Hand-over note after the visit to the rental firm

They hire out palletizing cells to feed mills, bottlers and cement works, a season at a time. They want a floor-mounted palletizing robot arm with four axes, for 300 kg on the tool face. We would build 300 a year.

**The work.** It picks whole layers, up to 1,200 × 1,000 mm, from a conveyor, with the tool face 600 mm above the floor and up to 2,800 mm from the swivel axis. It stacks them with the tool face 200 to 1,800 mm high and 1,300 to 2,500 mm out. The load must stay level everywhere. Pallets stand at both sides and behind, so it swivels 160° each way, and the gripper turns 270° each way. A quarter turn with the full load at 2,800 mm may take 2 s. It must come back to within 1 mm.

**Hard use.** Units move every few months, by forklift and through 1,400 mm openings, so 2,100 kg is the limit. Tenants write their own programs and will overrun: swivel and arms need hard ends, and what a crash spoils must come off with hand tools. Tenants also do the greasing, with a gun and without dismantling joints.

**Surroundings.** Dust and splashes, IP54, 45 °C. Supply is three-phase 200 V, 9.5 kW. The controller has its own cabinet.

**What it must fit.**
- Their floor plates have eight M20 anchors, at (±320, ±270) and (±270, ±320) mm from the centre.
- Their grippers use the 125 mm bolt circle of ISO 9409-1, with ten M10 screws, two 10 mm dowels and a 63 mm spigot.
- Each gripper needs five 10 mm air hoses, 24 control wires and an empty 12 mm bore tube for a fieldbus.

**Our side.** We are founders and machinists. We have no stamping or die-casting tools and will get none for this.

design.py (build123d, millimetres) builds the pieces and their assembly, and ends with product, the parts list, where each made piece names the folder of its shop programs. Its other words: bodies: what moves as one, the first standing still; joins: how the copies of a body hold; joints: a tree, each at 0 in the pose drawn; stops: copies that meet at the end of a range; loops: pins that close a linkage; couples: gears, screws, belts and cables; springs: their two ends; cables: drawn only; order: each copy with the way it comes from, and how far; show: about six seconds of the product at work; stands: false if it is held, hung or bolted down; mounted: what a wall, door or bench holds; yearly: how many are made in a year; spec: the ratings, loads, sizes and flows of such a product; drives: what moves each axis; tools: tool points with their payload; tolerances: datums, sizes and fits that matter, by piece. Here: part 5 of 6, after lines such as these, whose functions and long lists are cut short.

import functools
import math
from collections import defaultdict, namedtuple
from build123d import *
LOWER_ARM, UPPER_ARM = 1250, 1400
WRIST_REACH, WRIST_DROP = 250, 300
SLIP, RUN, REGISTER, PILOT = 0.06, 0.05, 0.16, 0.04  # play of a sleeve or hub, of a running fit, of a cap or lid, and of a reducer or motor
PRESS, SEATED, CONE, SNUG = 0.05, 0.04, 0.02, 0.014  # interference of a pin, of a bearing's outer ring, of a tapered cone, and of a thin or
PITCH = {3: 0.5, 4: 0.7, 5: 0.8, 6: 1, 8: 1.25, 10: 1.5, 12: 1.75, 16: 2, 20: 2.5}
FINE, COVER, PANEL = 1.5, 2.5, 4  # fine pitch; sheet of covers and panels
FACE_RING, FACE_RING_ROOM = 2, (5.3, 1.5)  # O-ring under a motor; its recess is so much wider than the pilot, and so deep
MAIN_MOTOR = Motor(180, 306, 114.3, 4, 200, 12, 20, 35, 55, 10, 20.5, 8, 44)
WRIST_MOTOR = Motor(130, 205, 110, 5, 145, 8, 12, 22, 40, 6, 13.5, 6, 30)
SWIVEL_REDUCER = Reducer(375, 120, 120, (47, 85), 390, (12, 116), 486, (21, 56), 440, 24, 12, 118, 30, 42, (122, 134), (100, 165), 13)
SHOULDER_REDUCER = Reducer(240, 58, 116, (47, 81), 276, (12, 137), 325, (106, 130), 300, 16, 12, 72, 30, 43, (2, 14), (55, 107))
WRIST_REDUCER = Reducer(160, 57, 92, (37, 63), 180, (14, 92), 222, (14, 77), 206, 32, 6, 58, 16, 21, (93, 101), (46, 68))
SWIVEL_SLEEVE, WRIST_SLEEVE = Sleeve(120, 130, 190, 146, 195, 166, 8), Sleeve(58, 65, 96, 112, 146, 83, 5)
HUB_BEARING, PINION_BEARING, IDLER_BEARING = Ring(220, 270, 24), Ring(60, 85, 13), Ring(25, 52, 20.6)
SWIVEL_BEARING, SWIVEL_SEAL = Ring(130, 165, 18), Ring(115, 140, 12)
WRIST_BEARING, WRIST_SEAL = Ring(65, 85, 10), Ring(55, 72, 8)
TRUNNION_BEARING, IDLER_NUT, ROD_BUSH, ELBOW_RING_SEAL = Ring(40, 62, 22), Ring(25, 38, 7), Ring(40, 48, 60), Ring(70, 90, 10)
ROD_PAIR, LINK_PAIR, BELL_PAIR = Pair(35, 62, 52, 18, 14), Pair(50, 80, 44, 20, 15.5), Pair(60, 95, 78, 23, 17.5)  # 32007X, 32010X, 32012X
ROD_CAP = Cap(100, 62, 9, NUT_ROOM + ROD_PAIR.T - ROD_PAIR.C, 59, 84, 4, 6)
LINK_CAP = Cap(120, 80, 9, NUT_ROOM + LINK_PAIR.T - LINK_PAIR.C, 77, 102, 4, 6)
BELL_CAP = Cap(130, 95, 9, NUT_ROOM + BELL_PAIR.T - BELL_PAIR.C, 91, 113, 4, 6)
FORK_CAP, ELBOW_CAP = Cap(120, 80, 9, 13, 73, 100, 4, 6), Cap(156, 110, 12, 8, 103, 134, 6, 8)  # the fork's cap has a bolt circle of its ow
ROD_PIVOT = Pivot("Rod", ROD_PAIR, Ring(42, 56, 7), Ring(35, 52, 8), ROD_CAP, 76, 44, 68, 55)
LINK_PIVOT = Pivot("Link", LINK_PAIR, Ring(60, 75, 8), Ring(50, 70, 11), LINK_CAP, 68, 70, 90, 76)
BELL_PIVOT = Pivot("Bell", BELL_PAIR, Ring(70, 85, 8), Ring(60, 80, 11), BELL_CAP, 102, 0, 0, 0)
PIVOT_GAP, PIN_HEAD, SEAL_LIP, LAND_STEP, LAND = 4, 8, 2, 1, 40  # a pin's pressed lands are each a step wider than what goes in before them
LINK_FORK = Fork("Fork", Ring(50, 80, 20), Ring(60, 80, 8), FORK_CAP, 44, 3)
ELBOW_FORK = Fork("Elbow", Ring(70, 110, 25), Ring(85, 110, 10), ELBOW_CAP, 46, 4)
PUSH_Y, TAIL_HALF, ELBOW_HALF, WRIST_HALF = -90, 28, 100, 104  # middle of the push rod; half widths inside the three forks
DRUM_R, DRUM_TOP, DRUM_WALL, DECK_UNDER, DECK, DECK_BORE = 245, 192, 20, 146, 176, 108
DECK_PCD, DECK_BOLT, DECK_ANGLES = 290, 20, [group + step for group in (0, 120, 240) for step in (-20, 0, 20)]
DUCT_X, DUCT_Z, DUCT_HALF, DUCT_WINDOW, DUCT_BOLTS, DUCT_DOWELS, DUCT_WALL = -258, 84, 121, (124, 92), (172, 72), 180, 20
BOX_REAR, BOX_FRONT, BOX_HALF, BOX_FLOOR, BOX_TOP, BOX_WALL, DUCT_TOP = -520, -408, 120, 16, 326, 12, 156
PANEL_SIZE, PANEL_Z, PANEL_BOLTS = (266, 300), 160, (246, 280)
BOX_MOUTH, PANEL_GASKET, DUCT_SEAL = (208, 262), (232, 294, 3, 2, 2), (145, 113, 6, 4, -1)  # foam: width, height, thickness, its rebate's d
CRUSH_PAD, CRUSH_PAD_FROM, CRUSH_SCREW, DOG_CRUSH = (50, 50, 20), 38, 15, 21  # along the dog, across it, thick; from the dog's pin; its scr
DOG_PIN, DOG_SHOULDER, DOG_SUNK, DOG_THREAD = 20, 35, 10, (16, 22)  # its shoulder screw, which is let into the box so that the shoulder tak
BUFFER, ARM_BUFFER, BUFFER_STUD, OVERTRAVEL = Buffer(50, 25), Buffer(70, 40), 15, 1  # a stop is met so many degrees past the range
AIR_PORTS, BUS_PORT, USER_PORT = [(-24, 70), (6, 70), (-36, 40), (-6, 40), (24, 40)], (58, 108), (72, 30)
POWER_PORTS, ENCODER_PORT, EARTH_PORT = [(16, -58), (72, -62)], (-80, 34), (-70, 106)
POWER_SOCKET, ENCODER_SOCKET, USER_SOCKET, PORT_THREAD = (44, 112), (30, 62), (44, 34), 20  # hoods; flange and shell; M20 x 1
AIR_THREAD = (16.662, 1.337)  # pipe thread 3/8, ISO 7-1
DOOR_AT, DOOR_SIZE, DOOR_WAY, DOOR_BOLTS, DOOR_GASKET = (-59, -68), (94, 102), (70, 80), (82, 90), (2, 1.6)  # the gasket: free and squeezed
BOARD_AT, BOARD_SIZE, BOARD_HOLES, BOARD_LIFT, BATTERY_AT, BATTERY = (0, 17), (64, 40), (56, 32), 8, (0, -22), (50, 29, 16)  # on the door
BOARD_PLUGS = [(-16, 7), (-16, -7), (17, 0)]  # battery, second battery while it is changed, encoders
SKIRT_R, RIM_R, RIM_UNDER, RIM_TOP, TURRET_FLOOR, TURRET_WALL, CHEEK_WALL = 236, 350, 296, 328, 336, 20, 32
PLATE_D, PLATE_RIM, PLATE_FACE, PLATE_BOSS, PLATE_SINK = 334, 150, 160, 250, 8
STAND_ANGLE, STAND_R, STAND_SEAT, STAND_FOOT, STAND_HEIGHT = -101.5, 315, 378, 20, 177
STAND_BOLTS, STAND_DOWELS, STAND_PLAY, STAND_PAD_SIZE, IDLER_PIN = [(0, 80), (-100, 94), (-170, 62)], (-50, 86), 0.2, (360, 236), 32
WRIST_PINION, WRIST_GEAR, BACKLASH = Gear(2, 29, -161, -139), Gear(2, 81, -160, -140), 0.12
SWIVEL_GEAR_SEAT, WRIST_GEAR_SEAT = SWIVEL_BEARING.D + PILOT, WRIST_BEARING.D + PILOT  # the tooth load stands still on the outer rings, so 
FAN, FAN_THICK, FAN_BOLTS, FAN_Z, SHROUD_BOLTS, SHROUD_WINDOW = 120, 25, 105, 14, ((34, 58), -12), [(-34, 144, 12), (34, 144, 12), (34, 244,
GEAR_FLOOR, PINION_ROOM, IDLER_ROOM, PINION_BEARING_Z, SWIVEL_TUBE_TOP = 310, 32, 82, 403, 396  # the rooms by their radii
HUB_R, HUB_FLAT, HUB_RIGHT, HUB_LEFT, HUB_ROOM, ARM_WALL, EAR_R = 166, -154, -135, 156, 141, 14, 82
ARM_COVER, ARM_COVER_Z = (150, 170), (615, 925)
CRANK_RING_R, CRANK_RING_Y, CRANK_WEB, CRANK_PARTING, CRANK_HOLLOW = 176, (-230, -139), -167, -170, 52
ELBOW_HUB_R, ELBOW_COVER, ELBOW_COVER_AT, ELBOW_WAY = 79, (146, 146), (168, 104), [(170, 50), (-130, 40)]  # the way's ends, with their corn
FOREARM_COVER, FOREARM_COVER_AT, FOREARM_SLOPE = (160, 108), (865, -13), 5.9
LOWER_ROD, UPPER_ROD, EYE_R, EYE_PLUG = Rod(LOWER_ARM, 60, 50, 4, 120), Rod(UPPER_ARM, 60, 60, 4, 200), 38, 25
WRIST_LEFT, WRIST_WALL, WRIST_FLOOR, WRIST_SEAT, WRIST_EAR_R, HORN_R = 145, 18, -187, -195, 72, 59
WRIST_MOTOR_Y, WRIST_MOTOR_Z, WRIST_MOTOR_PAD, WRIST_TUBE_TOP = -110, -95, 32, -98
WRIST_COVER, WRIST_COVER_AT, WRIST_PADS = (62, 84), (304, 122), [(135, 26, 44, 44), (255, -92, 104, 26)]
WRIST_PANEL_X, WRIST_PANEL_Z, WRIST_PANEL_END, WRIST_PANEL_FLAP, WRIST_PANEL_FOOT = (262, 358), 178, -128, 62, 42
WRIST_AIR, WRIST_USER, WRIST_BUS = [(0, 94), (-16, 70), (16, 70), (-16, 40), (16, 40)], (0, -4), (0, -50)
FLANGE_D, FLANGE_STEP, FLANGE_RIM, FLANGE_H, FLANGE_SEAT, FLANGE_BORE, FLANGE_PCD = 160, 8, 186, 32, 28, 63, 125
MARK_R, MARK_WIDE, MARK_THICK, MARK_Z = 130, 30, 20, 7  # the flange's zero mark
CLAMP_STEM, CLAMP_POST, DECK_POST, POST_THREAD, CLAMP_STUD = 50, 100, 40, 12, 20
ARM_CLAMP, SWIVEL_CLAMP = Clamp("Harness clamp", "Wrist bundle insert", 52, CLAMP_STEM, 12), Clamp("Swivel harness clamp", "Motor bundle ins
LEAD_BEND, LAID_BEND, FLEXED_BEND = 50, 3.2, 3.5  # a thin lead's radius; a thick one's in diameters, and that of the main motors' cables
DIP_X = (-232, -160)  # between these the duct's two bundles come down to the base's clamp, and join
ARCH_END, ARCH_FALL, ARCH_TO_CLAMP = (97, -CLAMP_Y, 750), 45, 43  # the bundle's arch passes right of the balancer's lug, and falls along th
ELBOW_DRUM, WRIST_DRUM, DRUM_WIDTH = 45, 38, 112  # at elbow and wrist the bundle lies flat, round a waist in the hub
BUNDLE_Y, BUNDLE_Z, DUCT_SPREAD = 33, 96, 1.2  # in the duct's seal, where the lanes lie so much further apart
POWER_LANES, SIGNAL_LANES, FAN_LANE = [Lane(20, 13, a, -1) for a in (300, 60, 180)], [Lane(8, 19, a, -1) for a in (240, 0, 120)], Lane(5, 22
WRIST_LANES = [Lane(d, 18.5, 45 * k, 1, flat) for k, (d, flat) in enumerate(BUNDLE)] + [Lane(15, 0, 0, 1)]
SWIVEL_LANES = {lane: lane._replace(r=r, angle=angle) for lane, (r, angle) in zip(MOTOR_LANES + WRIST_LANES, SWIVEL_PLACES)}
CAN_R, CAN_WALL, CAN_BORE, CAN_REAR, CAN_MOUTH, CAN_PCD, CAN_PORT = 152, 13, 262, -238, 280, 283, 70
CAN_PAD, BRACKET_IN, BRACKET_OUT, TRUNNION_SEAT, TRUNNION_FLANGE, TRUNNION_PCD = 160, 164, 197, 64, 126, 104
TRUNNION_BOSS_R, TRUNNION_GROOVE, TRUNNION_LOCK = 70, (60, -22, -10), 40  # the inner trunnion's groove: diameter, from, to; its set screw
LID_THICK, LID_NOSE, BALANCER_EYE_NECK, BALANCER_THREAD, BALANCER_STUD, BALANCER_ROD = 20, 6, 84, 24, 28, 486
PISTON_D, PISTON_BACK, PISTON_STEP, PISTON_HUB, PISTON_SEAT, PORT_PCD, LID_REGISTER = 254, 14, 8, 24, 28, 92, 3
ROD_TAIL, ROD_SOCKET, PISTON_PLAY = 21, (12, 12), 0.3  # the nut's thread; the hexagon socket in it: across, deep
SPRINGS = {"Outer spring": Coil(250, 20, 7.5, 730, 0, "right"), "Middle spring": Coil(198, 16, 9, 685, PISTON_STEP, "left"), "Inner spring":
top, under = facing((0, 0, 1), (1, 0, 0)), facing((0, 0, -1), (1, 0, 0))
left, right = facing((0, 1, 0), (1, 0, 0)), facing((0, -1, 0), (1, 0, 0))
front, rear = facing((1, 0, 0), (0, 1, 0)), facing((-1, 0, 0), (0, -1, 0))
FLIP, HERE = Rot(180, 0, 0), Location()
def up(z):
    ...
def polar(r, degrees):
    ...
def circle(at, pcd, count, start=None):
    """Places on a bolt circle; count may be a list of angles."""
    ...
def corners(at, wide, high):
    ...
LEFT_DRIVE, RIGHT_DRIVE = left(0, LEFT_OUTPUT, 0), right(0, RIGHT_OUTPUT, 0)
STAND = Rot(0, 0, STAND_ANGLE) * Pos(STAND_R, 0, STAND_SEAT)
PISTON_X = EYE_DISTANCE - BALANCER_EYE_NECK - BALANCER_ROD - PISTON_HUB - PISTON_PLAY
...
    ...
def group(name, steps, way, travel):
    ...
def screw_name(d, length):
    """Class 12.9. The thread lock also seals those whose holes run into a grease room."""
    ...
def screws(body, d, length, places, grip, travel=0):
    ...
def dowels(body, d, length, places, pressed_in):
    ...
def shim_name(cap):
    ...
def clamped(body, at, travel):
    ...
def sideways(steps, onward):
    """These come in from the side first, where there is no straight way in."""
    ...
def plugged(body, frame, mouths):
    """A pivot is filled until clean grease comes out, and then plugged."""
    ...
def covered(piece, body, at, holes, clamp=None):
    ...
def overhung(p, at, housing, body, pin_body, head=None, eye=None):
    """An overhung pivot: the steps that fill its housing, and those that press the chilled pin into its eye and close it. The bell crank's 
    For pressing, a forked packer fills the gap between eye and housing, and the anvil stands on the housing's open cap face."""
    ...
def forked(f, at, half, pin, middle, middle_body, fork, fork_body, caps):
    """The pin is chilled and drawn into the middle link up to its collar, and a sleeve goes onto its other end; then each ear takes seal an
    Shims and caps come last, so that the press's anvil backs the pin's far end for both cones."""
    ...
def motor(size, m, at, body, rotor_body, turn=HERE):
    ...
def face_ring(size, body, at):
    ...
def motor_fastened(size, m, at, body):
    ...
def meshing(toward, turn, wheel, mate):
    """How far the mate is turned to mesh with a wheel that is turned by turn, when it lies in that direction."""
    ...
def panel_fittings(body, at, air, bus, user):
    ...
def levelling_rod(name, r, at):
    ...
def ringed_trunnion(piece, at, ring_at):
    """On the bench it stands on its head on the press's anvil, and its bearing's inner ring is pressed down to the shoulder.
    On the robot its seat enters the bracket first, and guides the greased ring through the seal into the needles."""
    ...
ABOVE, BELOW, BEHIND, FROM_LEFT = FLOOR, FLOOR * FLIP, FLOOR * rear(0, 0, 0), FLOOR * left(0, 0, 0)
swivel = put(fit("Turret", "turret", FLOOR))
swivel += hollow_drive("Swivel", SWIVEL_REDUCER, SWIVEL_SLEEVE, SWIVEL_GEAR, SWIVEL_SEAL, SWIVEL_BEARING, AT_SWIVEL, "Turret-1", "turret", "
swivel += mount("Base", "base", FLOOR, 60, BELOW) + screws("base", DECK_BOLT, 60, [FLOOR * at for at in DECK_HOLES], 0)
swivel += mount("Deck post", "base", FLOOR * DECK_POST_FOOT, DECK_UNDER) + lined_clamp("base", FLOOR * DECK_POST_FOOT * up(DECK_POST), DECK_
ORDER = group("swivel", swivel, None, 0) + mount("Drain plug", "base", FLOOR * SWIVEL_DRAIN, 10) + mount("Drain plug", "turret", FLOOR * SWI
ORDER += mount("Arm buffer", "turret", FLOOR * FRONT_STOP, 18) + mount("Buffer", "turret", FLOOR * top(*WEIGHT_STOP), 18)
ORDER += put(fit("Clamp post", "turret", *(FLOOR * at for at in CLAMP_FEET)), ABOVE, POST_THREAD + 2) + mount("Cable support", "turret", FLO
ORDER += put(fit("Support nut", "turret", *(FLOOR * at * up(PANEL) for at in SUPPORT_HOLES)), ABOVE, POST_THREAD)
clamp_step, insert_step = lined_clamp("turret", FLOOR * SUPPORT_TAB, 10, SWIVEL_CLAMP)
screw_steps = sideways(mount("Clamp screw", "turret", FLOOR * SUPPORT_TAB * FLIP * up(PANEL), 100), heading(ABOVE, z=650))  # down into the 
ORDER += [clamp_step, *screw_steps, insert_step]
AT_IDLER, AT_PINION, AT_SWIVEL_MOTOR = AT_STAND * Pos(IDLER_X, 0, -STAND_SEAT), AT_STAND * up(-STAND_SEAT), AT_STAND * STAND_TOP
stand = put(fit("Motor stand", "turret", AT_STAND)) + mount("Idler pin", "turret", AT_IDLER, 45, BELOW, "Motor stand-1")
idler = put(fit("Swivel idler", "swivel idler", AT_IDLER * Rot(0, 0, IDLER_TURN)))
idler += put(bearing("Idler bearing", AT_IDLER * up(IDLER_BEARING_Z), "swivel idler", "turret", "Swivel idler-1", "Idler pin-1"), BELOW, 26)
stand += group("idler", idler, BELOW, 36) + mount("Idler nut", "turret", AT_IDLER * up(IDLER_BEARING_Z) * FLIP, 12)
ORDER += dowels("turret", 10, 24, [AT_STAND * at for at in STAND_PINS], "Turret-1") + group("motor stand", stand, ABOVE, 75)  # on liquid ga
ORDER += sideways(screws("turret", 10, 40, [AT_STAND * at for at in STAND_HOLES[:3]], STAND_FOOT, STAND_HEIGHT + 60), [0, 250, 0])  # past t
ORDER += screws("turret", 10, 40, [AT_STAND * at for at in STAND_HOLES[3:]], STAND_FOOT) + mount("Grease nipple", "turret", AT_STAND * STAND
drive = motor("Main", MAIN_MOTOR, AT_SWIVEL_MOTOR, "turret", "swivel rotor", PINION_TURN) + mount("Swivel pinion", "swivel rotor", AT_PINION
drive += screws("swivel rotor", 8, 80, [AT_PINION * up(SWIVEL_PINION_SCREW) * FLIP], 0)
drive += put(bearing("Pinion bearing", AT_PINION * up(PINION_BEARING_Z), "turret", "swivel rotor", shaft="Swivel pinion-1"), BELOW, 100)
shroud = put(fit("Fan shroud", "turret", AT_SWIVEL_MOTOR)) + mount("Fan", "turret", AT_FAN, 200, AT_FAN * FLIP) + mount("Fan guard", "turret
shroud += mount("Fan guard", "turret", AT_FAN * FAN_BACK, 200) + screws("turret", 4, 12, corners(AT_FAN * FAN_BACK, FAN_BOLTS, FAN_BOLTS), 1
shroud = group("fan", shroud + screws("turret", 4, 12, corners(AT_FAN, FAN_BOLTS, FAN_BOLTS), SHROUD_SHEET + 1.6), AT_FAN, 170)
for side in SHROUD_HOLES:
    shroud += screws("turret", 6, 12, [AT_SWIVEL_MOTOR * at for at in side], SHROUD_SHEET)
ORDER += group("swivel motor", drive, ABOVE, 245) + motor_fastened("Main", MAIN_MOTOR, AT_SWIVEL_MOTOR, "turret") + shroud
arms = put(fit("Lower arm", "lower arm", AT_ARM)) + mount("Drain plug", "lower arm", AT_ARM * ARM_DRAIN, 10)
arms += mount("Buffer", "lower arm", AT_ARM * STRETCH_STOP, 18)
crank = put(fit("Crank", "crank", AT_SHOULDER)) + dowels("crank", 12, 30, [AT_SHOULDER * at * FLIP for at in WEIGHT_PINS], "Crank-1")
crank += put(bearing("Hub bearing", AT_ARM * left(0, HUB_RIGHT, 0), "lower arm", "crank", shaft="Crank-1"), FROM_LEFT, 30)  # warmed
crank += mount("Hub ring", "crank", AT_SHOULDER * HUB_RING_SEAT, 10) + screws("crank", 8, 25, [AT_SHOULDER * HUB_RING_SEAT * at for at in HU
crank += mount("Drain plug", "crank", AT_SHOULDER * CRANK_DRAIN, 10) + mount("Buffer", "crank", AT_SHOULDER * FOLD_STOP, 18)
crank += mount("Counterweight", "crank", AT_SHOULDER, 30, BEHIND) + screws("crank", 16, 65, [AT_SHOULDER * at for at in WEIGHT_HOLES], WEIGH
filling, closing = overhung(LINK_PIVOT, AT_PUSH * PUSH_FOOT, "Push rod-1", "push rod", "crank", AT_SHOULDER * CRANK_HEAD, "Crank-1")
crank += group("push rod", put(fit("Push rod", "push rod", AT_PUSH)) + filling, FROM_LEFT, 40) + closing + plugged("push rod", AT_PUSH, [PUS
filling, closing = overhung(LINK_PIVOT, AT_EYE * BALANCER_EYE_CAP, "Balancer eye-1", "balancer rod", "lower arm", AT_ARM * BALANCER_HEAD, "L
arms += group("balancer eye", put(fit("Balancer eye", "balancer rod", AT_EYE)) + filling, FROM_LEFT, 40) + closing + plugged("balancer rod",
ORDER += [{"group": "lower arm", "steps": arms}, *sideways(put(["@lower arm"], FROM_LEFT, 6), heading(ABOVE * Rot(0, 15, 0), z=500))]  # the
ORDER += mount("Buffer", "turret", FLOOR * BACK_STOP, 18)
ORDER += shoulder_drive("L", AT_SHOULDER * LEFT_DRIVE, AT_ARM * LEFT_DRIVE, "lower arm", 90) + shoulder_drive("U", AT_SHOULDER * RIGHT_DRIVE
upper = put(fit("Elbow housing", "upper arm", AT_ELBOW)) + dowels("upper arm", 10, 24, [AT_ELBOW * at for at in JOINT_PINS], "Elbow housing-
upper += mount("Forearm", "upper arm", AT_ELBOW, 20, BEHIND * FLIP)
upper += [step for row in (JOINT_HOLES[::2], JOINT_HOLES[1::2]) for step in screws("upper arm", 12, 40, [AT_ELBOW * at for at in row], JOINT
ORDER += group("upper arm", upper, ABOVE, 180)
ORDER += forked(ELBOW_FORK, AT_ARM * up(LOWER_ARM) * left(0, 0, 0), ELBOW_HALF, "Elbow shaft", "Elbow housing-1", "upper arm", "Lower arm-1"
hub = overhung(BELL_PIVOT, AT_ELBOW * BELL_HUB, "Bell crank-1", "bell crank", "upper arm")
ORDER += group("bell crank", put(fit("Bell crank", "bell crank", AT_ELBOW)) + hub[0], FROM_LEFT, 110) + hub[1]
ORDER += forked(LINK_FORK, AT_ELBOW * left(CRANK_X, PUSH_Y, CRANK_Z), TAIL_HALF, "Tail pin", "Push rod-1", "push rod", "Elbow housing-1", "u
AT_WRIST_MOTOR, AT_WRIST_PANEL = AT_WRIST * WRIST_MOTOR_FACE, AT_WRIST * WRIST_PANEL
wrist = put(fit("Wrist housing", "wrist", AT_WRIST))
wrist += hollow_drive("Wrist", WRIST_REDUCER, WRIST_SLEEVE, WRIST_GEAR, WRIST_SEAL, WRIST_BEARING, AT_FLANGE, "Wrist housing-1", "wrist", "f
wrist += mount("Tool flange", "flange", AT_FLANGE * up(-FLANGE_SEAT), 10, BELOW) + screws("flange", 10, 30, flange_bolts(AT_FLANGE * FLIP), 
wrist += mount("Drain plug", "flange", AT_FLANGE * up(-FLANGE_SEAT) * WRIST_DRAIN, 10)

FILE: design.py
wrist += mount("Zero mark", "flange", AT_FLANGE * up(MARK_Z - FLANGE_SEAT), 20, BEHIND) + screws("flange", 5, 45, [AT_FLANGE * up(-FLANGE_SEAT) * at for at in MARK_HOLES], MARK_R)
wrist += mount("Zero pointer", "wrist", AT_WRIST * POINTER_SEAT, 10) + screws("wrist", 4, 10, [AT_WRIST * at for at in POINTER_HOLES], COVER)
WRIST_PINION_TURN = Rot(0, 0, meshing(-90, 0, WRIST_GEAR, WRIST_PINION))
drive = motor("Wrist", WRIST_MOTOR, AT_WRIST_MOTOR, "wrist", "wrist rotor", WRIST_PINION_TURN) + mount("Wrist pinion", "wrist rotor", AT_WRIST_MOTOR * up(-WRIST_MOTOR_Z) * WRIST_PINION_TURN, 40, BELOW)
drive += screws("wrist rotor", 6, 30, [AT_WRIST_MOTOR * up(WRIST_PINION_SCREW - WRIST_MOTOR_Z) * FLIP], 0)
wrist += face_ring("Wrist", "wrist", AT_WRIST_MOTOR) + group("wrist motor", drive, ABOVE, 75) + motor_fastened("Wrist", WRIST_MOTOR, AT_WRIST_MOTOR, "wrist")
wrist += mount("Grease nipple", "wrist", AT_WRIST * WRIST_PORTS[0], 10) + mount("Drain plug", "wrist", AT_WRIST * WRIST_PORTS[1], 10) + clamped("wrist", AT_WRIST * WRIST_CLAMP_FOOT, 12)
shelf = put(fit("Wrist panel", "wrist", AT_WRIST_PANEL)) + panel_fittings("wrist", AT_WRIST_PANEL * up(PANEL), WRIST_AIR, WRIST_BUS, WRIST_USER)
wrist += group("wrist panel", shelf, FROM_LEFT * FLIP, 60) + screws("wrist", 6, 14, [AT_WRIST * at for at in WRIST_PANEL_HOLES], PANEL)
ORDER += group("wrist", wrist, BEHIND * FLIP, 150)
ORDER += forked(LINK_FORK, AT_WRIST * left(0, 0, 0), WRIST_HALF, "Wrist pin", "Forearm-1", "upper arm", "Wrist housing-1", "wrist", ("Fork cap", "Fork cap"))

# levelling rods
for name, size, at, way, ends in (
    ("Lower rod", LOWER_ROD, AT_LOWER_ROD, BEHIND, ((FLOOR * POST_PIVOT, "Turret-1", "turret"), (AT_ELBOW * BELL_REAR_PIVOT, "Bell crank-1", "bell crank"))),
    ("Upper rod", UPPER_ROD, AT_UPPER_ROD, ABOVE, ((AT_ELBOW * BELL_FRONT_PIVOT, "Bell crank-1", "bell crank"), (AT_WRIST * HORN_PIVOT, "Wrist housing-1", "wrist"))),
):
    closings = []
    for (seat, housing, body), eye, k in zip(ends, (at * FLIP, at * Pos(size.length, 0, 0) * Rot(0, 180, 0)), (1, 2)):
        filling, closing = overhung(ROD_PIVOT, seat, housing, body, name.lower(), eye * EYE_HEAD, f"{name} eye-{k}")
        if seat == AT_ELBOW * BELL_REAR_PIVOT:
            closing[-1:] = sideways(closing[-1:], heading(BEHIND, z=300))
        ORDER, closings = ORDER + filling, closings + closing
    ORDER += group(name.lower(), levelling_rod(name, size, at), way, 120) + closings

# balancer: its springs are squeezed in a press while the lid is screwed on. The can hangs in a sling while a key turns the rod home in its eye,
# on thread lock; two jacking screws then push the piston out until the trunnions line up, and are taken away before the cover goes on.
AT_LID, AT_PISTON = AT_CAN * CAN_AXIS * up(CAN_MOUTH), AT_CAN * CAN_AXIS * up(PISTON_X)
piston = put(fit("Balancer rod", "balancer rod", AT_PISTON * up(PISTON_HUB + PISTON_PLAY))) + mount("Balancer piston", "balancer rod", AT_PISTON, 50, AT_PISTON * FLIP)
piston += mount("Piston nut", "balancer rod", AT_PISTON * up(-PISTON_BACK) * FLIP, 26)
can = put(fit("Balancer can", "balancer can", AT_CAN))
AT_NEEDLES = [AT_CAN * at * up(-TRUNNION_BEARING.w) for at in CAN_SOCKETS]
for at in AT_NEEDLES:
    can += mount("Trunnion bearing outer", "balancer can", at, TRUNNION_BEARING.w + 2, pressed_in="Balancer can-1")
can += group("piston", piston, AT_LID, 520) + [step for name, c in SPRINGS.items() for step in mount(name, "balancer can", AT_PISTON * up(c.seat), 520)]
lid = put(fit("Balancer lid", "balancer can", AT_LID)) + mount("Rod bush", "balancer can", AT_LID * up(LID_INSIDE), 65, pressed_in="Balancer lid-1")
can += group("lid", lid, AT_LID, 130) + screws("balancer can", 10, 40, [AT_LID * at for at in LID_HOLES], 0)
ORDER += group("balancer", can, AT_LID * FLIP, 600)
AT_OUTER, AT_INNER = (FLOOR * at for at in TRUNNIONS)
ORDER += group("trunnion", ringed_trunnion("Trunnion", AT_OUTER, AT_NEEDLES[0]), AT_OUTER, 62)
ORDER += screws("turret", 8, 25, circle(AT_OUTER, TRUNNION_PCD, 6), 10) + mount("Flush nipple", "turret", AT_OUTER * up(TRUNNION_TOP), 8)

inner = ringed_trunnion("Inner trunnion", AT_INNER, AT_NEEDLES[1]) + mount("Flush nipple", "turret", AT_INNER * up(PIN_HEAD), 8)
JOINS.append(["Inner trunnion-1", "Turret-1", "press"])
ORDER += [{"group": "inner trunnion", "steps": inner}, *sideways(put(["@inner trunnion"], AT_INNER, 56), [400, 0, -60])]
ORDER += mount("Trunnion screw", "turret", FLOOR * TRUNNION_SCREW * up(-2), TRUNNION_LOCK + 4)
ORDER += covered("Can cover", "balancer can", AT_CAN * CAN_PORT_FACE, circle(AT_CAN * CAN_PORT_FACE, PORT_PCD, 4))

# the other pivots' grease
ORDER += plugged("turret", FLOOR, [POST_OUTLET]) + plugged("lower arm", AT_ARM, ELBOW_OUTLETS) + plugged("upper arm", AT_ELBOW, TAIL_OUTLETS)
ORDER += plugged("bell crank", AT_ELBOW, BELL_OUTLETS) + plugged("wrist", AT_WRIST, WRIST_OUTLETS)

# connector box, panel and covers
AT_PANEL, AT_DOG = FLOOR * PANEL_FACE, FLOOR * DOG_SEAT
PANEL_OUT = AT_PANEL * up(PANEL)
box = put(fit("Connector box", "base", FLOOR)) + mount("Duct seal", "base", FLOOR * front(DUCT_X - DUCT_SEAL[3], 0, DUCT_Z), 10)
ORDER += dowels("base", 20, 40, [FLOOR * at for at in DUCT_PINS], "Base-1") + group("connector box", box, BEHIND, 120)  # on liquid gasket
ORDER += screws("base", 16, 45, corners(FLOOR * DUCT_FACE, *DUCT_BOLTS), DUCT_WALL)
ORDER += mount("Earth lug", "base", FLOOR * BOX_EARTH, 10) + mount("Earth screw", "base", FLOOR * BOX_EARTH * up(1), 12)  # on bare metal
ORDER += put(fit("Crush pad", "base", FLOOR * CRUSH_SEATS[1], FLOOR * CRUSH_SEATS[-1] * up(CRUSH_PAD[2]) * FLIP), FLOOR * CRUSH_FLOOR, 30) + screws("base", 6, 30, [FLOOR * at for at in CRUSH_HOLES], CRUSH_PAD[2])
ORDER += mount("Stop dog", "stop dog", AT_DOG * up(0.1), 40) + mount("Dog screw", "base", AT_DOG * up(-DOG_SUNK), 62) + mount("Panel gasket", "base", AT_PANEL * up(-PANEL_GASKET[3]), 10)
panel = put(fit("Base panel", "base", AT_PANEL)) + panel_fittings("base", PANEL_OUT, AIR_PORTS, BUS_PORT, USER_PORT)
for at, hood in SOCKETS:
    panel += mount("Power socket" if hood is POWER_SOCKET else "Signal socket", "base", PANEL_OUT * at, 22) + screws("base", 4, 10, socket_holes(PANEL_OUT * at, hood), 5)
AT_EARTH, AT_DOOR = AT_PANEL * Pos(*EARTH_PORT) * FLIP, PANEL_OUT * Pos(*DOOR_AT, DOOR_GASKET[1])
panel += mount("Earth stud", "base", PANEL_OUT * Pos(*EARTH_PORT), 16) + mount("Earth lug", "base", AT_EARTH, 12) + mount("Earth nut", "base", AT_EARTH * up(1), 12)
ORDER += group("base panel", panel, BEHIND, 40) + screws("base", 6, 14, [FLOOR * at for at in PANEL_HOLES], PANEL)
AT_BOARD, AT_BATTERY = (AT_DOOR * Pos(*at) * FLIP for at in (BOARD_AT, BATTERY_AT))  # both come out with the door, on a slack lead
door = put(fit("Battery door", "base", AT_DOOR)) + put(fit("Board spacer", "base", *corners(AT_BOARD, *BOARD_HOLES)), AT_BOARD, 6) + mount("Battery board", "base", AT_BOARD * up(BOARD_LIFT), 10)
door += screws("base", 3, 6, corners(AT_BOARD, *BOARD_HOLES), BOARD_LIFT + 1.6) + mount("Encoder battery", "base", AT_BATTERY, 10) + screws("base", 4, 8, battery_holes(AT_BATTERY), 4)
ORDER += mount("Door gasket", "base", PANEL_OUT * Pos(*DOOR_AT), 10) + group("battery door", door, BEHIND, 30) + screws("base", 4, 10, corners(AT_DOOR, *DOOR_BOLTS), PANEL)
for piece, body, at, size, clamp in (
    *(("Arm cover", "lower arm", AT_ARM * at, ARM_COVER, -90) for at in ARM_COVERS),
    ("Elbow cover", "upper arm", AT_ELBOW * ELBOW_COVER_FACE, ELBOW_COVER, None),
    ("Forearm cover", "upper arm", AT_ELBOW * FOREARM_COVER_FACE, FOREARM_COVER, 0),
    ("Wrist cover", "wrist", AT_WRIST * WRIST_COVER_FACE, WRIST_COVER, None),
):
    ORDER += covered(piece, body, at, cover_holes(at, size), clamp)


# ================================================================ harness
def on(body, at, *spots):
    return [(body, (at * Pos(*spot)).position) for spot in spots]


def lead(d, finish, way, bend=LAID_BEND):
    """A cable along straight runs, bent as widely as they allow. A bend may begin on one body and end on another."""
    points = [p for _, p in way]
    runs = [b - a for a, b in zip(points, points[1:])]
    turns = [0, *(math.tan(math.radians(a.get_angle(b)) / 2) for a, b in zip(runs, runs[1:])), 0]
    radii = [min(max(LEAD_BEND, bend * d), (run.length - 1) / max(a + b, 1e-6)) for run, a, b in zip(runs, turns, turns[1:])]
    reach = [0, *(max(t * min(a, b), min(d, 12)) for t, a, b in zip(turns[1:], radii, radii[1:])), 0]
    through = []
    for k, run in enumerate(runs):
        along = run.normalized()
        for (bodies, p), shift, end in ((way[k], reach[k], -1), (way[k + 1], -reach[k + 1], 0)):
            spot, body = p + along * shift, bodies.split(" to ")[end]
            if not through or (spot - Vector(through[-1][1])).length > 4:
                through.append([body, [round(v, 1) for v in spot], [round(v, 3) for v in along]])
    return {"d": d, "finish": finish, "through": through}


def from_panel(at, inside, lane, drop=0):
    """From a place on the base panel through the duct's seal. What starts above the duct comes down to it, drop from the panel."""
    y, z, (side, rise) = -at[0], PANEL_Z + at[1], in_duct(lane)
    bends = [(BOX_REAR + drop, y, z), (BOX_REAR + drop, side, DUCT_Z + rise)] if drop else [(BOX_REAR + 50, y, z), (BOX_FRONT + 60, side, DUCT_Z + rise)]
    return on("base", FLOOR, (BOX_REAR + inside, y, z), *bends, (DIP_X[0], side, DUCT_Z + rise))


# The bundles' middle lines. The swivel's bundle runs from a clamp just over the floor, straight up the axis, and over an arch into the turret's clamp.
# The two inserts keep it round. Between them its cables slide on each other, and its bends give what the twist takes up.
# The further bends hold what the other ranges take up: 10 at the shoulder, 30 at the elbow.
# At the wrist the bundle lies over the drum, and goes slack as the arm comes down.
BASE_CLAMP_Z, ARM_LANE = DECK_UNDER - DECK_POST - SWIVEL_CLAMP.stem, ARM_COVERS[0].position.X + CLAMP_STEM
PAST_CLAMP = 26  # where the wrist's cables leave the swivel's bundle


def through_swivel(lane, past):
    """A cable's way in the swivel's bundle: through the base's clamp, up the tube, over the arch, and so far past the turret's clamp."""
    spine = on("base", FLOOR, (DIP_X[0], 0, BUNDLE_Z), (DIP_X[1], 0, BASE_CLAMP_Z), (0, 0, BASE_CLAMP_Z))
    spine += on("turret", FLOOR, (0, 0, ARCH_END[2]), ARCH_END) + on("turret", FLOOR * TURRET_CLAMP, (past, 0, 0))
    return in_bundle(SWIVEL_LANES[lane], spine)


SPINE = on("turret", FLOOR * TURRET_CLAMP, (PAST_CLAMP, 0, 0)) + on("turret", AT_SHOULDER, (-90, 0, -270), (10, 0, -270), (25, 0, -170))
SPINE += on("lower arm", AT_ARM, (70, 0, 20), (40, 0, 260), (ARM_LANE, 0, 500), (ARM_LANE, 0, 960))
OVER_ELBOW = on("lower arm", AT_ARM, (-8, 0, 1140)) + on("lower arm to upper arm", AT_ELBOW, (-96, 0, 0)) + on("upper arm", AT_ELBOW, (130, 0, 150))
SPINE += OVER_ELBOW + on("upper arm", AT_ELBOW, (330, 0, 70), (520, 0, 105)) + on("upper arm", AT_ELBOW * FOREARM_COVER_FACE, (-110, 0, -CLAMP_STEM), (60, 0, -CLAMP_STEM))
OVER_WRIST = on("upper arm", AT_WRIST, (-190, 0, 22)) + on("upper arm to wrist", AT_WRIST, (24, 0, WRIST_DRUM + 20))
SPINE += OVER_WRIST + on("wrist", AT_WRIST * WRIST_CLAMP_FOOT * up(CLAMP_STEM), (-60, 0, 0), (30, 0, 0))


def in_bundle(lane, spine):
    """The way of one cable along a bundle's middle line, whose first point only gives the direction."""
    across, way = Vector(heading(FROM_LEFT)), []
    normals = [across.cross(b - a).normalized() for (_, a), (_, b) in zip(spine, spine[1:])]
    for (body, p), m, n in zip(spine[1:], normals, normals[1:] + normals[-1:]):
        u, v = (0, lane.flat) if (body, p) in OVER_ELBOW + OVER_WRIST else polar(lane.r, lane.angle)
        way.append((body, p + (m + n) * (u / (1 + m.dot(n))) + across * v))
    return way


def to_wrist(finish, port, inside, drop, lane, *end, plug=()):
    way = from_panel(port, inside, lane, drop) + through_swivel(lane, PAST_CLAMP) + in_bundle(lane, SPINE) + on("wrist", AT_WRIST, *end)
    return {"name": LEAD_NAMES[lane], **lead(lane.d, finish, way + list(plug))}


def under_panel(port, below, z):
    x, y = sum(WRIST_PANEL_X) / 2 + port[0], port[1]
    return [(x, y, z), (x, y, WRIST_PANEL_Z + PANEL - below)]


def plug_way(m, at, body, power):
    """The last two points, which end in a motor's power or encoder plug."""
    socket, (high, out) = motor_sockets(m)[not power][0], plug_elbow(m)
    return on(body, at * socket, *([(0, -out - 1.7 * m.plug, high), (0, -out, high)] if power else [(0, 0, 70), (0, 0, 40)]))


def to_motor(port, drop, lane, past, turret_way, at, *spots):
    """It leaves the bundle so far past the turret's clamp, and the turret by a window; the spots lie in the motor's frame."""
    way = from_panel(port, 14, lane, drop) + through_swivel(lane, past) + on("turret", FLOOR, *turret_way) + on("turret", at, *spots)
    way += plug_way(MAIN_MOTOR, at, "turret", lane in POWER_LANES) if lane is not FAN_LANE else []
    return {"name": LEAD_NAMES[lane], **lead(lane.d, "black rubber", way, FLEXED_BEND)}


def pin_of(port, v):
    return port[0], port[1] + v


AT_L_MOTOR, AT_U_MOTOR = (AT_SHOULDER * at * up(PLATE_FACE) * Rot(0, 0, turn) for at, turn in ((LEFT_DRIVE, 90), (RIGHT_DRIVE, -90)))
SIGNAL, EARTH = [pin_of(ENCODER_PORT, 11 * (k - 1.5)) for k in range(4)], [pin_of(port, 44) for port in POWER_PORTS]
*AIR_LANES, USER_LANE, T_SIGNAL_LANE, T_POWER_LANE, BUS_LANE = WRIST_LANES
LEAD_KINDS = {
    "robot servo cable 4 x 10 mm2 with brake pair": POWER_LANES,
    "robot servo cable 4 x 1.5 mm2 with brake pair": [T_POWER_LANE],
    "robot encoder cable": [*SIGNAL_LANES, T_SIGNAL_LANE],
    "robot control cable, 24 cores": [USER_LANE],
    "robot control cable, 2 cores": [FAN_LANE],
    "polyurethane air hose 10 x 1.5": AIR_LANES,
    "polyurethane tube 15 x 1.5": [BUS_LANE],
}
LEAD_NAMES = {lane: f"{kind}, torsion-rated +/-360 degrees a metre" for kind, lanes in LEAD_KINDS.items() for lane in lanes}
CABLES = [
    to_motor(pin_of(POWER_PORTS[1], -20), 0, POWER_LANES[0], 100, [(150, -440, 555)], AT_SWIVEL_MOTOR),
    to_motor(pin_of(POWER_PORTS[0], 8), 0, POWER_LANES[1], 40, [(200, -50, 535), (175, 350, 620)], AT_L_MOTOR),
    to_motor(pin_of(POWER_PORTS[1], 24), 0, POWER_LANES[2], 130, [(200, -350, 630)], AT_U_MOTOR),
    to_wrist("black rubber", pin_of(POWER_PORTS[0], -32), 14, 0, T_POWER_LANE, (345, -22, -78), plug=plug_way(WRIST_MOTOR, AT_WRIST_MOTOR, "wrist", True)),
    to_motor(SIGNAL[0], 44, SIGNAL_LANES[0], 100, [(125, -360, 610)], AT_SWIVEL_MOTOR, (150, 110, 200), (162, 60, 272)),
    to_motor(SIGNAL[1], 52, SIGNAL_LANES[1], 35, [(165, -50, 535), (135, 340, 580)], AT_L_MOTOR, (215, 0, 110), (215, 0, 272)),
    to_motor(SIGNAL[2], 92, SIGNAL_LANES[2], 30, [(245, -30, 665), (160, -340, 640)], AT_U_MOTOR, (215, 0, 110), (215, 0, 272)),
    to_wrist("black rubber", SIGNAL[3], 14, 64, T_SIGNAL_LANE, (340, -36, -55), (384, -40, 87), plug=plug_way(WRIST_MOTOR, AT_WRIST_MOTOR, "wrist", False)),
    to_wrist("black rubber", USER_PORT, 14, 72, USER_LANE, *under_panel(WRIST_USER, 18, -45)),
    to_wrist("black plastic", BUS_PORT, 8, 76, BUS_LANE, (340, 0, -62), (335, -30, 90), *under_panel(WRIST_BUS, 12, 140)),
    *(to_wrist("black plastic", port, 20, drop, AIR_LANES[k], *under_panel(end, 24, z)) for port, drop, end, k, z in zip(AIR_PORTS, (84, 84, 72, 76, 64), WRIST_AIR, (2, 3, 1, 4, 0), (-62, -48, -76, -42, -82))),
    to_motor(pin_of(POWER_PORTS[1], -38), 0, FAN_LANE, 70, [(122, -330, 535)], AT_SWIVEL_MOTOR, (111, 110, -105), (111, 30, -105), (111, 30, FAN_Z - FAN / 2)),
    lead(6, "green plastic", on("base", AT_PANEL, (*EARTH[0], -14), (*EARTH[0], -36)) + on("base", AT_EARTH, (90, 0, 36), (50, 0, 4), (24, 0, 4))),
    lead(6, "green plastic", on("base", AT_PANEL, (*EARTH[1], -14), (*EARTH[1], -36), (98, 30, -30), (96, 96, -36), (50, 104, -56)) + on("base", FLOOR * BOX_EARTH, (86, -32, 24), (80, 0, 4), (24, 0, 4))),
]
for finish, v in (("red plastic", 1), ("black plastic", -1)):
    to_battery, to_socket = (AT_BOARD * Pos(x, y + v, BOARD_LIFT + 1.6) for x, y in BOARD_PLUGS[::2])
    CABLES.append(lead(1.6, finish, on("base", AT_BATTERY, (0, v, BATTERY[2]), (0, v, 40 + v)) + on("base", to_battery, (0, 0, 30 + v), (0, 0, 0))))
    slack = on("base", AT_PANEL * Pos(0, v), (-50, -115, -50 + 2 * v), (-92, -115, -60 + 2 * v), (-95, 0, -30 + 2 * v))
    CABLES.append(lead(1.6, finish, on("base", to_socket, (0, 0, 0), (0, 0, 24 + v)) + slack + on("base", AT_PANEL * Pos(*ENCODER_PORT), (v, -24, -28 + v), (v, -24, -14))))


# ================================================================ the product
LIGHT, DARK, BLACK = "#c4c5c3 paint", "#45454a paint", "#0d0c16 paint"
GEAR_STEEL, SHAFT_STEEL = "case-hardening steel 16MnCr5", "alloy steel 42CrMo4"
MADE = {
    "Base": ("ductile iron", DARK),
    "Connector box": ("ductile iron", DARK),
    "Base panel": ("structural steel S355", DARK),
    "Panel gasket": ("foam", "black rubber"),
    "Duct seal": ("foam", "black rubber"),
    "Stop dog": (SHAFT_STEEL, "copper"),
    "Battery board": ("FR4", "green plastic"),
    "Turret": ("ductile iron", LIGHT),
    "Motor stand": ("ductile iron", LIGHT),
    "Motor plate": ("ductile iron", LIGHT),
    "Fan shroud": ("steel DC01", BLACK),
    "Swivel pinion": (GEAR_STEEL, "steel"),
    "Swivel idler": (GEAR_STEEL, "steel"),
    "Swivel centre gear": (GEAR_STEEL, "steel"),
    "Idler pin": (SHAFT_STEEL, "steel"),
    "Swivel cable tube": ("steel C45", "steel"),
    "Lower arm": ("ductile iron", LIGHT),
    "Arm cover": ("steel DC01", LIGHT),
    "Crank": ("ductile iron", LIGHT),
    "Counterweight": ("cast iron", LIGHT),
    "Push rod": ("ductile iron", LIGHT),
    "Elbow housing": ("ductile iron", LIGHT),
    "Elbow cover": ("steel DC01", LIGHT),
    "Forearm": ("ductile iron", LIGHT),
    "Forearm cover": ("steel DC01", LIGHT),
    "Bell crank": ("aluminium A356", LIGHT),
    "Lower rod tube": ("structural steel S355", LIGHT),
    "Lower rod eye": ("cast steel", LIGHT),
    "Upper rod tube": ("structural steel S355", LIGHT),
    "Upper rod eye": ("cast steel", LIGHT),
    "Wrist housing": ("aluminium A356", LIGHT),
    "Wrist cover": ("steel DC01", LIGHT),
    "Wrist panel": ("structural steel S355", LIGHT),
    "Zero mark": ("aluminium 6061-T6", LIGHT),
    "Wrist pinion": (GEAR_STEEL, "steel"),
    "Wrist centre gear": (GEAR_STEEL, "steel"),
    "Wrist cable tube": ("steel C45", "steel"),
    "Tool flange": ("steel C45", "gold"),
    "Balancer can": ("ductile iron", LIGHT),
    "Balancer lid": ("ductile iron", LIGHT),
    "Balancer eye": ("ductile iron", LIGHT),
    "Balancer rod": (SHAFT_STEEL, "chrome"),
    "Balancer piston": ("steel C45", "blackened steel"),
    "Outer spring": ("spring steel", "black paint"),
    "Middle spring": ("spring steel", "black paint"),
    "Inner spring": ("spring steel", "black paint"),
    "Can cover": ("steel DC01", LIGHT),
    "Trunnion": (SHAFT_STEEL, LIGHT),
    "Rod pin": (SHAFT_STEEL, LIGHT),
    "Link pin": (SHAFT_STEEL, LIGHT),
    "Tail pin": (SHAFT_STEEL, "steel"),
    "Wrist pin": (SHAFT_STEEL, "steel"),
    "Elbow shaft": (SHAFT_STEEL, "steel"),
    "Fork sleeve": ("steel C45", "blackened steel"),
    "Elbow sleeve": ("steel C45", "blackened steel"),
    "Rod cap": ("aluminium 6061-T6", LIGHT),
    "Link cap": ("aluminium 6061-T6", LIGHT),
    "Bell cap": ("aluminium 6061-T6", LIGHT),
    "Elbow cap": ("aluminium 6061-T6", LIGHT),
    "Elbow ring": ("aluminium 6061-T6", LIGHT),
    "Inner trunnion": (SHAFT_STEEL, LIGHT),
    "Battery door": ("structural steel S355", DARK),
    "Door gasket": ("rubber EPDM", "black rubber"),
    "Fork cap": ("aluminium 6061-T6", LIGHT),
    "Hub ring": ("structural steel S355", LIGHT),
    "Crush pad": ("aluminium 1050-H14", "aluminium"),
    "Motor bundle insert": ("rubber EPDM", "black rubber"),
    "Wrist bundle insert": ("rubber EPDM", "black rubber"),
    "Zero pointer": ("steel DC01", LIGHT),
    "Cable support": ("structural steel S355", LIGHT),
}
SWIVEL_CARRIER_HOLES = circle(HERE, DECK_PCD, [-a for a in DECK_ANGLES])


def thread(male, d, pitch, at, z0, z1):
    return {"male": male, "d": d, "pitch": pitch, "from": point(at, z=z0), "to": point(at, z=z1)}


def bought(name, material="steel", finish="steel", **more):
    return {"bought": name, "material": material, "finish": finish, **more}


def size_of(b):
    return f"{b.d}x{b.D}x{b.w}"

def motor_pieces(size, m, name, grams):
    looks = {"frame": ("aluminium", BLACK), "stator": ("steel", "copper"), "rotor": ("steel", "steel"), "bearing": ("steel", "steel"), "brake": ("steel", "blackened steel"), "encoder": ("PBT-GF30", "green plastic")}
    threads = {"frame": [thread(True, d, 1, at, 10, 0) for at, d in motor_sockets(m)], "rotor": [thread(False, m.tap, PITCH[m.tap], HERE, -m.shaft_l, 22 - m.shaft_l)]}
    pieces = {f"{size} motor {part}": bought(name, *look, grams=g, **({"threads": threads[part]} if part in threads else {})) for (part, look), g in zip(looks.items(), grams)}
    return pieces | {f"{size} motor O-ring": bought(f"O-ring {round(m.pilot)}x{FACE_RING} NBR", "rubber NBR", "black rubber")}


def reducer_pieces(size, r, name, grams, threads, case_finish):
    pieces = {f"{size} reducer {part}": bought(name, grams=g, **({"threads": threads[part]} if part in threads else {})) for part, g in zip(("case", "bearing", "carrier", "disc", "crankshaft", "input"), grams)}
    pieces[f"{size} reducer case"]["finish"] = case_finish
    return pieces | {f"{size} O-ring": bought(f"O-ring {(r.pilot - 4) // 5 * 5}x3 NBR", "rubber NBR", "black rubber")}


def sleeve_threads(r, s):
    return [thread(False, s.bolt, PITCH[s.bolt], at, s.seat, r.planet_z[1] + 2) for at in circle(HERE, s.pcd, 6)]


def bought_pieces():
    pieces = motor_pieces("Main", MAIN_MOTOR, "AC servo motor 5.5 kW 200 V, 35 N m rated, 88 N m peak, 3000 rpm, with 24 V brake 72 N m and absolute encoder", (7000, 11000, 6000, 300, 2600, 300))
    pieces |= motor_pieces("Wrist", WRIST_MOTOR, "AC servo motor 1.3 kW 200 V, 8.3 N m rated, 23 N m peak, 3000 rpm, with 24 V brake 20 N m and absolute encoder", (2300, 3500, 1800, 100, 1000, 200))
    swivel = {"carrier": [thread(False, DECK_BOLT, PITCH[DECK_BOLT], at, 0, 34) for at in SWIVEL_CARRIER_HOLES], "input": sleeve_threads(SWIVEL_REDUCER, SWIVEL_SLEEVE)}
    wrist = {"carrier": [thread(False, 10, 1.5, at, 0, 18) for at in flange_bolts(HERE)], "input": sleeve_threads(WRIST_REDUCER, WRIST_SLEEVE)}
    pieces |= reducer_pieces("Swivel", SWIVEL_REDUCER, "hollow cycloidal reducer of size RV-500CA, 35.61:1, 4900 N m rated, 30 kN m moment, with main bearings and seal", (30000, 3600, 52000, 5500, 1400, 3200), swivel, "blackened steel")
    pieces |= reducer_pieces("Shoulder", SHOULDER_REDUCER, "cycloidal reducer RV-500N, 159:1, with main bearings and seal", (17000, 2500, 24000, 2500, 1800, 1000), {}, LIGHT)
    pieces |= reducer_pieces("Wrist", WRIST_REDUCER, "hollow cycloidal reducer RV-50C, 32.54:1, with main bearings and seal", (5200, 750, 5000, 750, 220, 700), wrist, LIGHT)
    for name, kind, b in (
        ("Swivel gear", "deep groove ball bearing 61826/C3", SWIVEL_BEARING),
        ("Wrist gear", "deep groove ball bearing 61813/C3", WRIST_BEARING),
        ("Pinion", "deep groove ball bearing 61912-2RS", PINION_BEARING),
        ("Idler", "double-row angular contact ball bearing 3205", IDLER_BEARING),
        ("Hub", "deep groove ball bearing 61844-2RS/C3", HUB_BEARING),
        ("Trunnion", "needle roller bearing NA 4908 RS, sealed toward the bracket", TRUNNION_BEARING),
        ("Rod", "matched pair of tapered roller bearings 32007X DB with spacer rings", ROD_PAIR),
        ("Link", "matched pair of tapered roller bearings 32010X DB with spacer rings", LINK_PAIR),
        ("Bell", "matched pair of tapered roller bearings 32012X DB with spacer rings", BELL_PAIR),
    ):
        pieces |= {f"{name} bearing {part}": bought(f"{kind}, {size_of(b)}") for part in ("outer", "inner")}
    for f, kind in ((LINK_FORK, "32010X"), (ELBOW_FORK, "32014X")):
        pieces |= {f"{f.name} bearing {part}": bought(f"tapered roller bearing {kind}, {size_of(f.bearing)}") for part in ("cup", "cone")}
    seals = {p.name: p.seal for p in (ROD_PIVOT, LINK_PIVOT, BELL_PIVOT, LINK_FORK, ELBOW_FORK)} | {"Swivel tube": SWIVEL_SEAL, "Wrist tube": WRIST_SEAL, "Elbow ring": ELBOW_RING_SEAL}
    pieces |= {f"{name} seal": bought(f"radial shaft seal {size_of(s)} NBR", "rubber NBR", "black rubber") for name, s in seals.items()}
    nuts = {p.name: p.nut for p in (ROD_PIVOT, LINK_PIVOT, BELL_PIVOT)} | {"Idler": IDLER_NUT}
    pieces |= {f"{name} nut": bought(f"self-locking bearing nut M{n.d}x{nut_pitch(n)}", threads=[thread(False, n.d, nut_pitch(n), HERE, 0, n.w)]) for name, n in nuts.items()}
    pieces |= {shim_name(cap): bought(f"shim ring {cap.abutment}x{cap.bore}, chosen from 0.1 to 1 thick") for cap in (ROD_CAP, LINK_CAP, BELL_CAP, FORK_CAP, ELBOW_CAP)}
    pieces |= {screw_name(d, length): {"bought": f"ISO4762 M{d}x{length}", "finish": LIGHT if (d, length) in PAINTED else "blackened steel"} for d, length in SCREWS}
    pieces |= {name: {"bought": "ISO2338 " + name[6:]} for name in PLACES if name.startswith("Dowel")}
    return pieces | {
        "Dowel 20x40": bought("hardened dowel pin ISO 8734 A 20x40"),  # these two take the swivel stop's blow
        "Cover screw": {"bought": "ISO7380 M6x12", "finish": "zinc steel"},  # on thread lock; the covers close no sealed room
        "Clamp screw": {"bought": "ISO7380 M8x12", "finish": "zinc steel"},  # on thread lock
        "Earth stud": {"bought": "ISO4762 M6x14", "finish": "zinc steel"},
        "Earth screw": {"bought": "ISO4762 M6x10", "finish": "zinc steel"},
        "Earth nut": {"bought": "ISO4032 M6", "finish": "zinc steel"},
        "Bulkhead nut": bought("lock nut M20x1, 24 across flats", "brass", "nickel", threads=[thread(False, PORT_THREAD, 1, HERE, 0, 6)]),
        "Rod bush": bought(f"bronze plain bush with graphite plugs {size_of(ROD_BUSH)}", "bronze", "bronze"),
        "Piston nut": bought("hexagon nut DIN 934 M24x1.5, thread lock", threads=[thread(False, BALANCER_THREAD, FINE, HERE, 0, 19)]),
        "Dog screw": bought(f"shoulder screw ISO 7379 {DOG_PIN}x{DOG_SHOULDER} M16, thread lock", finish="blackened steel", threads=[thread(True, DOG_THREAD[0], 2, HERE, 0, -DOG_THREAD[1])]),
        **{name: bought(f"polyurethane buffer {b.d}x{b.h}, 90 Shore A, with stud M10", "TPU", "black rubber", threads=[thread(True, 10, 1.5, HERE, 0, -BUFFER_STUD)]) for name, b in (("Buffer", BUFFER), ("Arm buffer", ARM_BUFFER))},
        "Flush nipple": bought("funnel grease nipple DIN 3405 A M6x1", finish="zinc steel", threads=[thread(True, 6, 1, HERE, 0, -5.5)]),
        "Clamp stud": {"bought": f"ISO4026 M8x{CLAMP_STUD}", "finish": "zinc steel"},  # on thread lock
        "Trunnion screw": {"bought": f"ISO4026 M8x{TRUNNION_LOCK}", "finish": "blackened steel"},  # on thread lock
        "Grease nipple": bought("grease nipple DIN 71412 M10x1", finish="zinc steel", threads=[thread(True, 10, 1, HERE, 0, -7)]),
        "Drain plug": bought("taper screw plug DIN 906 M10x1, on sealant", finish="zinc steel", threads=[thread(True, 10, 1, HERE, 0, -8)]),
        "Main power plug": bought("angled motor plug, keyed, 4 poles 600 V 125 A and 2 poles 10 A", "aluminium", BLACK, grams=480, threads=[thread(False, MAIN_MOTOR.plug, 1, HERE, 0, 10)]),
        "Wrist power plug": bought("angled motor plug, keyed, 6 poles, 600 V 46 A", "aluminium", BLACK, grams=180, threads=[thread(False, WRIST_MOTOR.plug, 1, HERE, 0, 10)]),
        "Encoder plug": bought("encoder plug, keyed, 10 poles, 30 V 3 A", "aluminium", BLACK, grams=40, threads=[thread(False, 16, 1, HERE, 0, 10)]),
        "Power socket": bought("rectangular harness connector, keyed, 6 poles 600 V 125 A, 6 poles 16 A and earth", "aluminium", "grey paint", grams=480),
        "Signal socket": bought("rectangular harness connector, keyed, 40 poles, 50 V 5 A", "aluminium", "grey paint", grams=160),
        "User connector": bought("round connector JL05-2A24-28, 24 poles, 250 V 3 A, with cap", "aluminium", "zinc steel", grams=90),
        "Air union": bought("bulkhead union Rc3/8 to 10 mm push-in, M20x1, 10 bar", "brass", "nickel", threads=[thread(False, *AIR_THREAD, HERE, 12, 2), thread(True, PORT_THREAD, 1, HERE, 0, -12)]),
        "Air plug": bought("taper pipe plug R3/8 with hexagon socket", finish="zinc steel", threads=[thread(True, *AIR_THREAD, HERE, 14, 4)]),
        "Fieldbus gland": bought("tube gland M20x1 for a tube of 12 mm bore", "brass", "nickel", threads=[thread(True, PORT_THREAD, 1, HERE, 0, -12)]),
        "Encoder battery": bought("lithium primary battery pack 3.6 V 5.2 Ah with lead and plug", "ABS", "blue plastic", grams=55),
        "Board spacer": bought("hexagon spacer M3x8, male and female", "brass", "nickel", threads=[thread(True, 3, 0.5, HERE, 0, -PANEL), thread(False, 3, 0.5, HERE, BOARD_LIFT, 2)]),
        "Fan": bought("axial fan 120x120x25, 24 V 6 W, with M4 inserts", "PBT-GF30", "black plastic", grams=190, threads=[thread(False, 4, 0.7, at, 0, -12) for face in (HERE, FAN_BACK) for at in corners(face, FAN_BOLTS, FAN_BOLTS)]),
        "Fan guard": bought("wire finger guard for a fan 120x120", finish="nickel", grams=45),
        **{c.name: bought(f"split pipe clamp {span} mm with rubber lining and M8 boss", finish="zinc steel", grams=grams, threads=[thread(False, 8, 1.25, HERE, 0, c.thread)])
           for c, span, grams in ((ARM_CLAMP, "48 to 53", 70), (SWIVEL_CLAMP, "68 to 73", 110))},
        **{name: bought(f"hexagon spacer M8x{length}, male at both ends", finish="zinc steel", threads=[thread(True, 8, 1.25, HERE, 0, -POST_THREAD), thread(True, 8, 1.25, HERE, length, length + POST_THREAD)])
           for name, length in (("Clamp post", CLAMP_POST), ("Deck post", DECK_POST))},  # on thread lock
        "Support nut": {"bought": "ISO4032 M8", "finish": "zinc steel"},  # on thread lock
        "Earth lug": bought("ring cable lug M6, 10 mm2", "copper", "tin"),
    }


PAINTED = {(5, 45), (6, 16), (6, 20), (8, 20), (8, 25), (12, 40), (12, 60), (16, 65)}
PIECES = {name: {"folder": name.lower().replace(" ", "_"), "material": material, "finish": finish} for name, (material, finish) in MADE.items()} | bought_pieces()
PIECES["Balancer rod"]["threads"] = [thread(True, BALANCER_THREAD, FINE, HERE, BALANCER_ROD + BALANCER_STUD, BALANCER_ROD + 4)]
PIECES["Balancer eye"]["threads"] = [thread(False, BALANCER_THREAD, FINE, BALANCER_EYE_FOOT, 0, -BALANCER_STUD - 3)]


def seats(datum, *bores, position=0.05, about=()):
    """Bores that carry a bearing, a reducer, a motor or a dowel, each by a place on its axis, its diameter, and its own zone if it has one.
    about: on the walls of the bores that they are measured from."""
    features = [{"at": point(at, z=-3), "d": d, "size": "JS7", "position": zone[0] if zone else position, "ra": 1.6} for at, d, *zone in bores]
    return {"general": "ISO 2768-mK", "datums": [point(at) for at in (datum, *about)], "features": features}


SHOULDER_PILOT, SHOULDER_OUTPUT = SHOULDER_REDUCER.pilot + PILOT, SHOULDER_REDUCER.out + PILOT
CHEEK_ZONE = 0.12  # the cheeks' pilots lie 700 from the turret's datums, and are cut in other set-ups
# Each mesh is drawn with 0.24 of backlash. Its centres are held within 0.17, which leaves 0.12 to 0.36.
TOLERANCES = {
    "Base": seats(top(150, 60, DECK), (up(DECK + 6), SWIVEL_REDUCER.out + PILOT), position=0.1),
    "Turret": seats(under(SKIRT_R - 6, 0, SWIVEL_SEAT), (under(0, 0, SWIVEL_ROOF), SWIVEL_GEAR_SEAT), *((at * up(SHOULDER_REDUCER.flange_z[0]), SHOULDER_PILOT, CHEEK_ZONE) for at in DRIVES),
                    *((STAND * at, 10) for at in STAND_PINS), position=0.1, about=[Pos(SWIVEL_GEAR_SEAT / 2, 0, SWIVEL_ROOF + 9)]),
    "Motor stand": seats(Pos(-140, 0), (STAND_PINS[0] * FLIP, 10), (STAND_PINS[1] * FLIP, 10 + STAND_PLAY), (IDLER_SEAT, IDLER_PIN), (up(PINION_BEARING_Z - STAND_SEAT + 9), PINION_BEARING.D + PILOT),
                         (STAND_TOP, MAIN_MOTOR.pilot + PILOT), position=0.08, about=[STAND_PINS[0] * Pos(5, 0, 6), STAND_PINS[1] * Pos(5 + STAND_PLAY / 2, 0, 6)]),
    "Motor plate": seats(Pos(143, 0, SHOULDER_REDUCER.flange_z[1]), (up(SHOULDER_REDUCER.flange_z[1]) * FLIP, SHOULDER_PILOT), (up(PLATE_FACE), MAIN_MOTOR.pilot + PILOT), position=0.04),
    "Lower arm": seats(LEFT_DRIVE * Pos(110, 0), (left(0, HUB_LEFT, 0), SHOULDER_OUTPUT), (right(0, HUB_RIGHT, 0), HUB_BEARING.D + PILOT), *((up(LOWER_ARM) * at, ELBOW_FORK.bearing.D - SEATED) for at in ELBOW_EARS), position=0.17),
    "Crank": seats(RIGHT_DRIVE * Pos(110, 0), (right(0, CRANK_WEB, 0), SHOULDER_OUTPUT), (left(0, CRANK_NOSE, 0), HUB_BEARING.d + SEATED)),
    "Wrist housing": seats(under(WRIST_REACH + 94, 0, WRIST_SEAT), (under(WRIST_REACH, 0, WRIST_SEAT), WRIST_REDUCER.pilot + PILOT), *((at, LINK_FORK.bearing.D - SEATED) for at in WRIST_EARS),
                           (under(WRIST_REACH, 0, WRIST_ROOF), WRIST_GEAR_SEAT), (WRIST_MOTOR_FACE, WRIST_MOTOR.pilot + PILOT), position=0.1, about=[Pos(WRIST_REACH + WRIST_GEAR_SEAT / 2, 0, WRIST_ROOF + 5)]),
}


def hinge(name, on, moves, at, **more):
    return {"name": name, "type": "hinge", "on": on, "moves": moves, "at": point(at), "axis": heading(at), **more}


def loop(a, b, at):
    return {"between": [a, b], "at": point(at), "axis": heading(at)}


def geared(follows, drive, ratio, between, **more):
    return {"follows": follows, "drive": drive, "ratio": ratio, "between": between, **more}


def drive(joint, motor_name, k, rated, peak, speed):
    return {"joint": joint, "by": [f"{motor_name} motor frame-{k}", f"{motor_name} motor rotor-{k}"], "rated": rated, "peak": peak, "speed": speed, "brake": True}


def copies(piece, shape):
    return [place * shape for place in PLACES[piece]]


if __name__ == "__main__":
    assembly = Compound(children=[
        *copies("Base", make_base()),  # Base
        *copies("Connector box", make_connector_box()),  # Connector box
        *copies("Base panel", make_base_panel()),  # Base panel
        *copies("Panel gasket", make_panel_gasket()),  # Panel gasket
        *copies("Duct seal", make_duct_seal()),  # Duct seal
        *copies("Stop dog", make_stop_dog()),  # Stop dog
        *copies("Battery board", make_battery_board()),  # Battery board
        *copies("Turret", make_turret()),  # Turret
        *copies("Motor stand", make_motor_stand()),  # Motor stand
        *copies("Motor plate", make_motor_plate()),  # Motor plate
        *copies("Fan shroud", make_fan_shroud()),  # Fan shroud
        *copies("Swivel pinion", make_swivel_pinion()),  # Swivel pinion
        *copies("Swivel idler", make_swivel_idler()),  # Swivel idler
        *copies("Swivel centre gear", make_swivel_centre_gear()),  # Swivel centre gear
        *copies("Idler pin", make_idler_pin()),  # Idler pin
        *copies("Swivel cable tube", make_swivel_cable_tube()),  # Swivel cable tube
        *copies("Lower arm", make_lower_arm()),  # Lower arm
        *copies("Arm cover", make_arm_cover()),  # Arm cover
        *copies("Crank", make_crank()),  # Crank
        *copies("Counterweight", make_counterweight()),  # Counterweight
        *copies("Push rod", make_push_rod()),  # Push rod
        *copies("Elbow housing", make_elbow_housing()),  # Elbow housing
        *copies("Elbow cover", make_elbow_cover()),  # Elbow cover
        *copies("Forearm", make_forearm()),  # Forearm
        *copies("Forearm cover", make_forearm_cover()),  # Forearm cover
        *copies("Bell crank", make_bell_crank()),  # Bell crank
        *copies("Lower rod tube", make_lower_rod_tube()),  # Lower rod tube
        *copies("Lower rod eye", make_lower_rod_eye()),  # Lower rod eye
        *copies("Upper rod tube", make_upper_rod_tube()),  # Upper rod tube
        *copies("Upper rod eye", make_upper_rod_eye()),  # Upper rod eye

        *copies("Wrist housing", make_wrist_housing()),  # Wrist housing
        *copies("Wrist cover", make_wrist_cover()),  # Wrist cover
        *copies("Wrist panel", make_wrist_panel()),  # Wrist panel
        *copies("Zero mark", make_zero_mark()),  # Zero mark
        *copies("Wrist pinion", make_wrist_pinion()),  # Wrist pinion
        *copies("Wrist centre gear", make_wrist_centre_gear()),  # Wrist centre gear
        *copies("Wrist cable tube", make_wrist_cable_tube()),  # Wrist cable tube
        *copies("Tool flange", make_tool_flange()),  # Tool flange
        *copies("Balancer can", make_balancer_can()),  # Balancer can
        *copies("Balancer lid", make_balancer_lid()),  # Balancer lid
        *copies("Balancer eye", make_balancer_eye()),  # Balancer eye
        *copies("Balancer rod", make_balancer_rod()),  # Balancer rod
        *copies("Balancer piston", make_balancer_piston()),  # Balancer piston
        *copies("Outer spring", make_outer_spring()),  # Outer spring
        *copies("Middle spring", make_middle_spring()),  # Middle spring
        *copies("Inner spring", make_inner_spring()),  # Inner spring
        *copies("Can cover", make_can_cover()),  # Can cover
        *copies("Trunnion", make_trunnion()),  # Trunnion
        *copies("Rod pin", make_rod_pin()),  # Rod pin
        *copies("Link pin", make_link_pin()),  # Link pin
        *copies("Tail pin", make_tail_pin()),  # Tail pin
        *copies("Wrist pin", make_wrist_pin()),  # Wrist pin
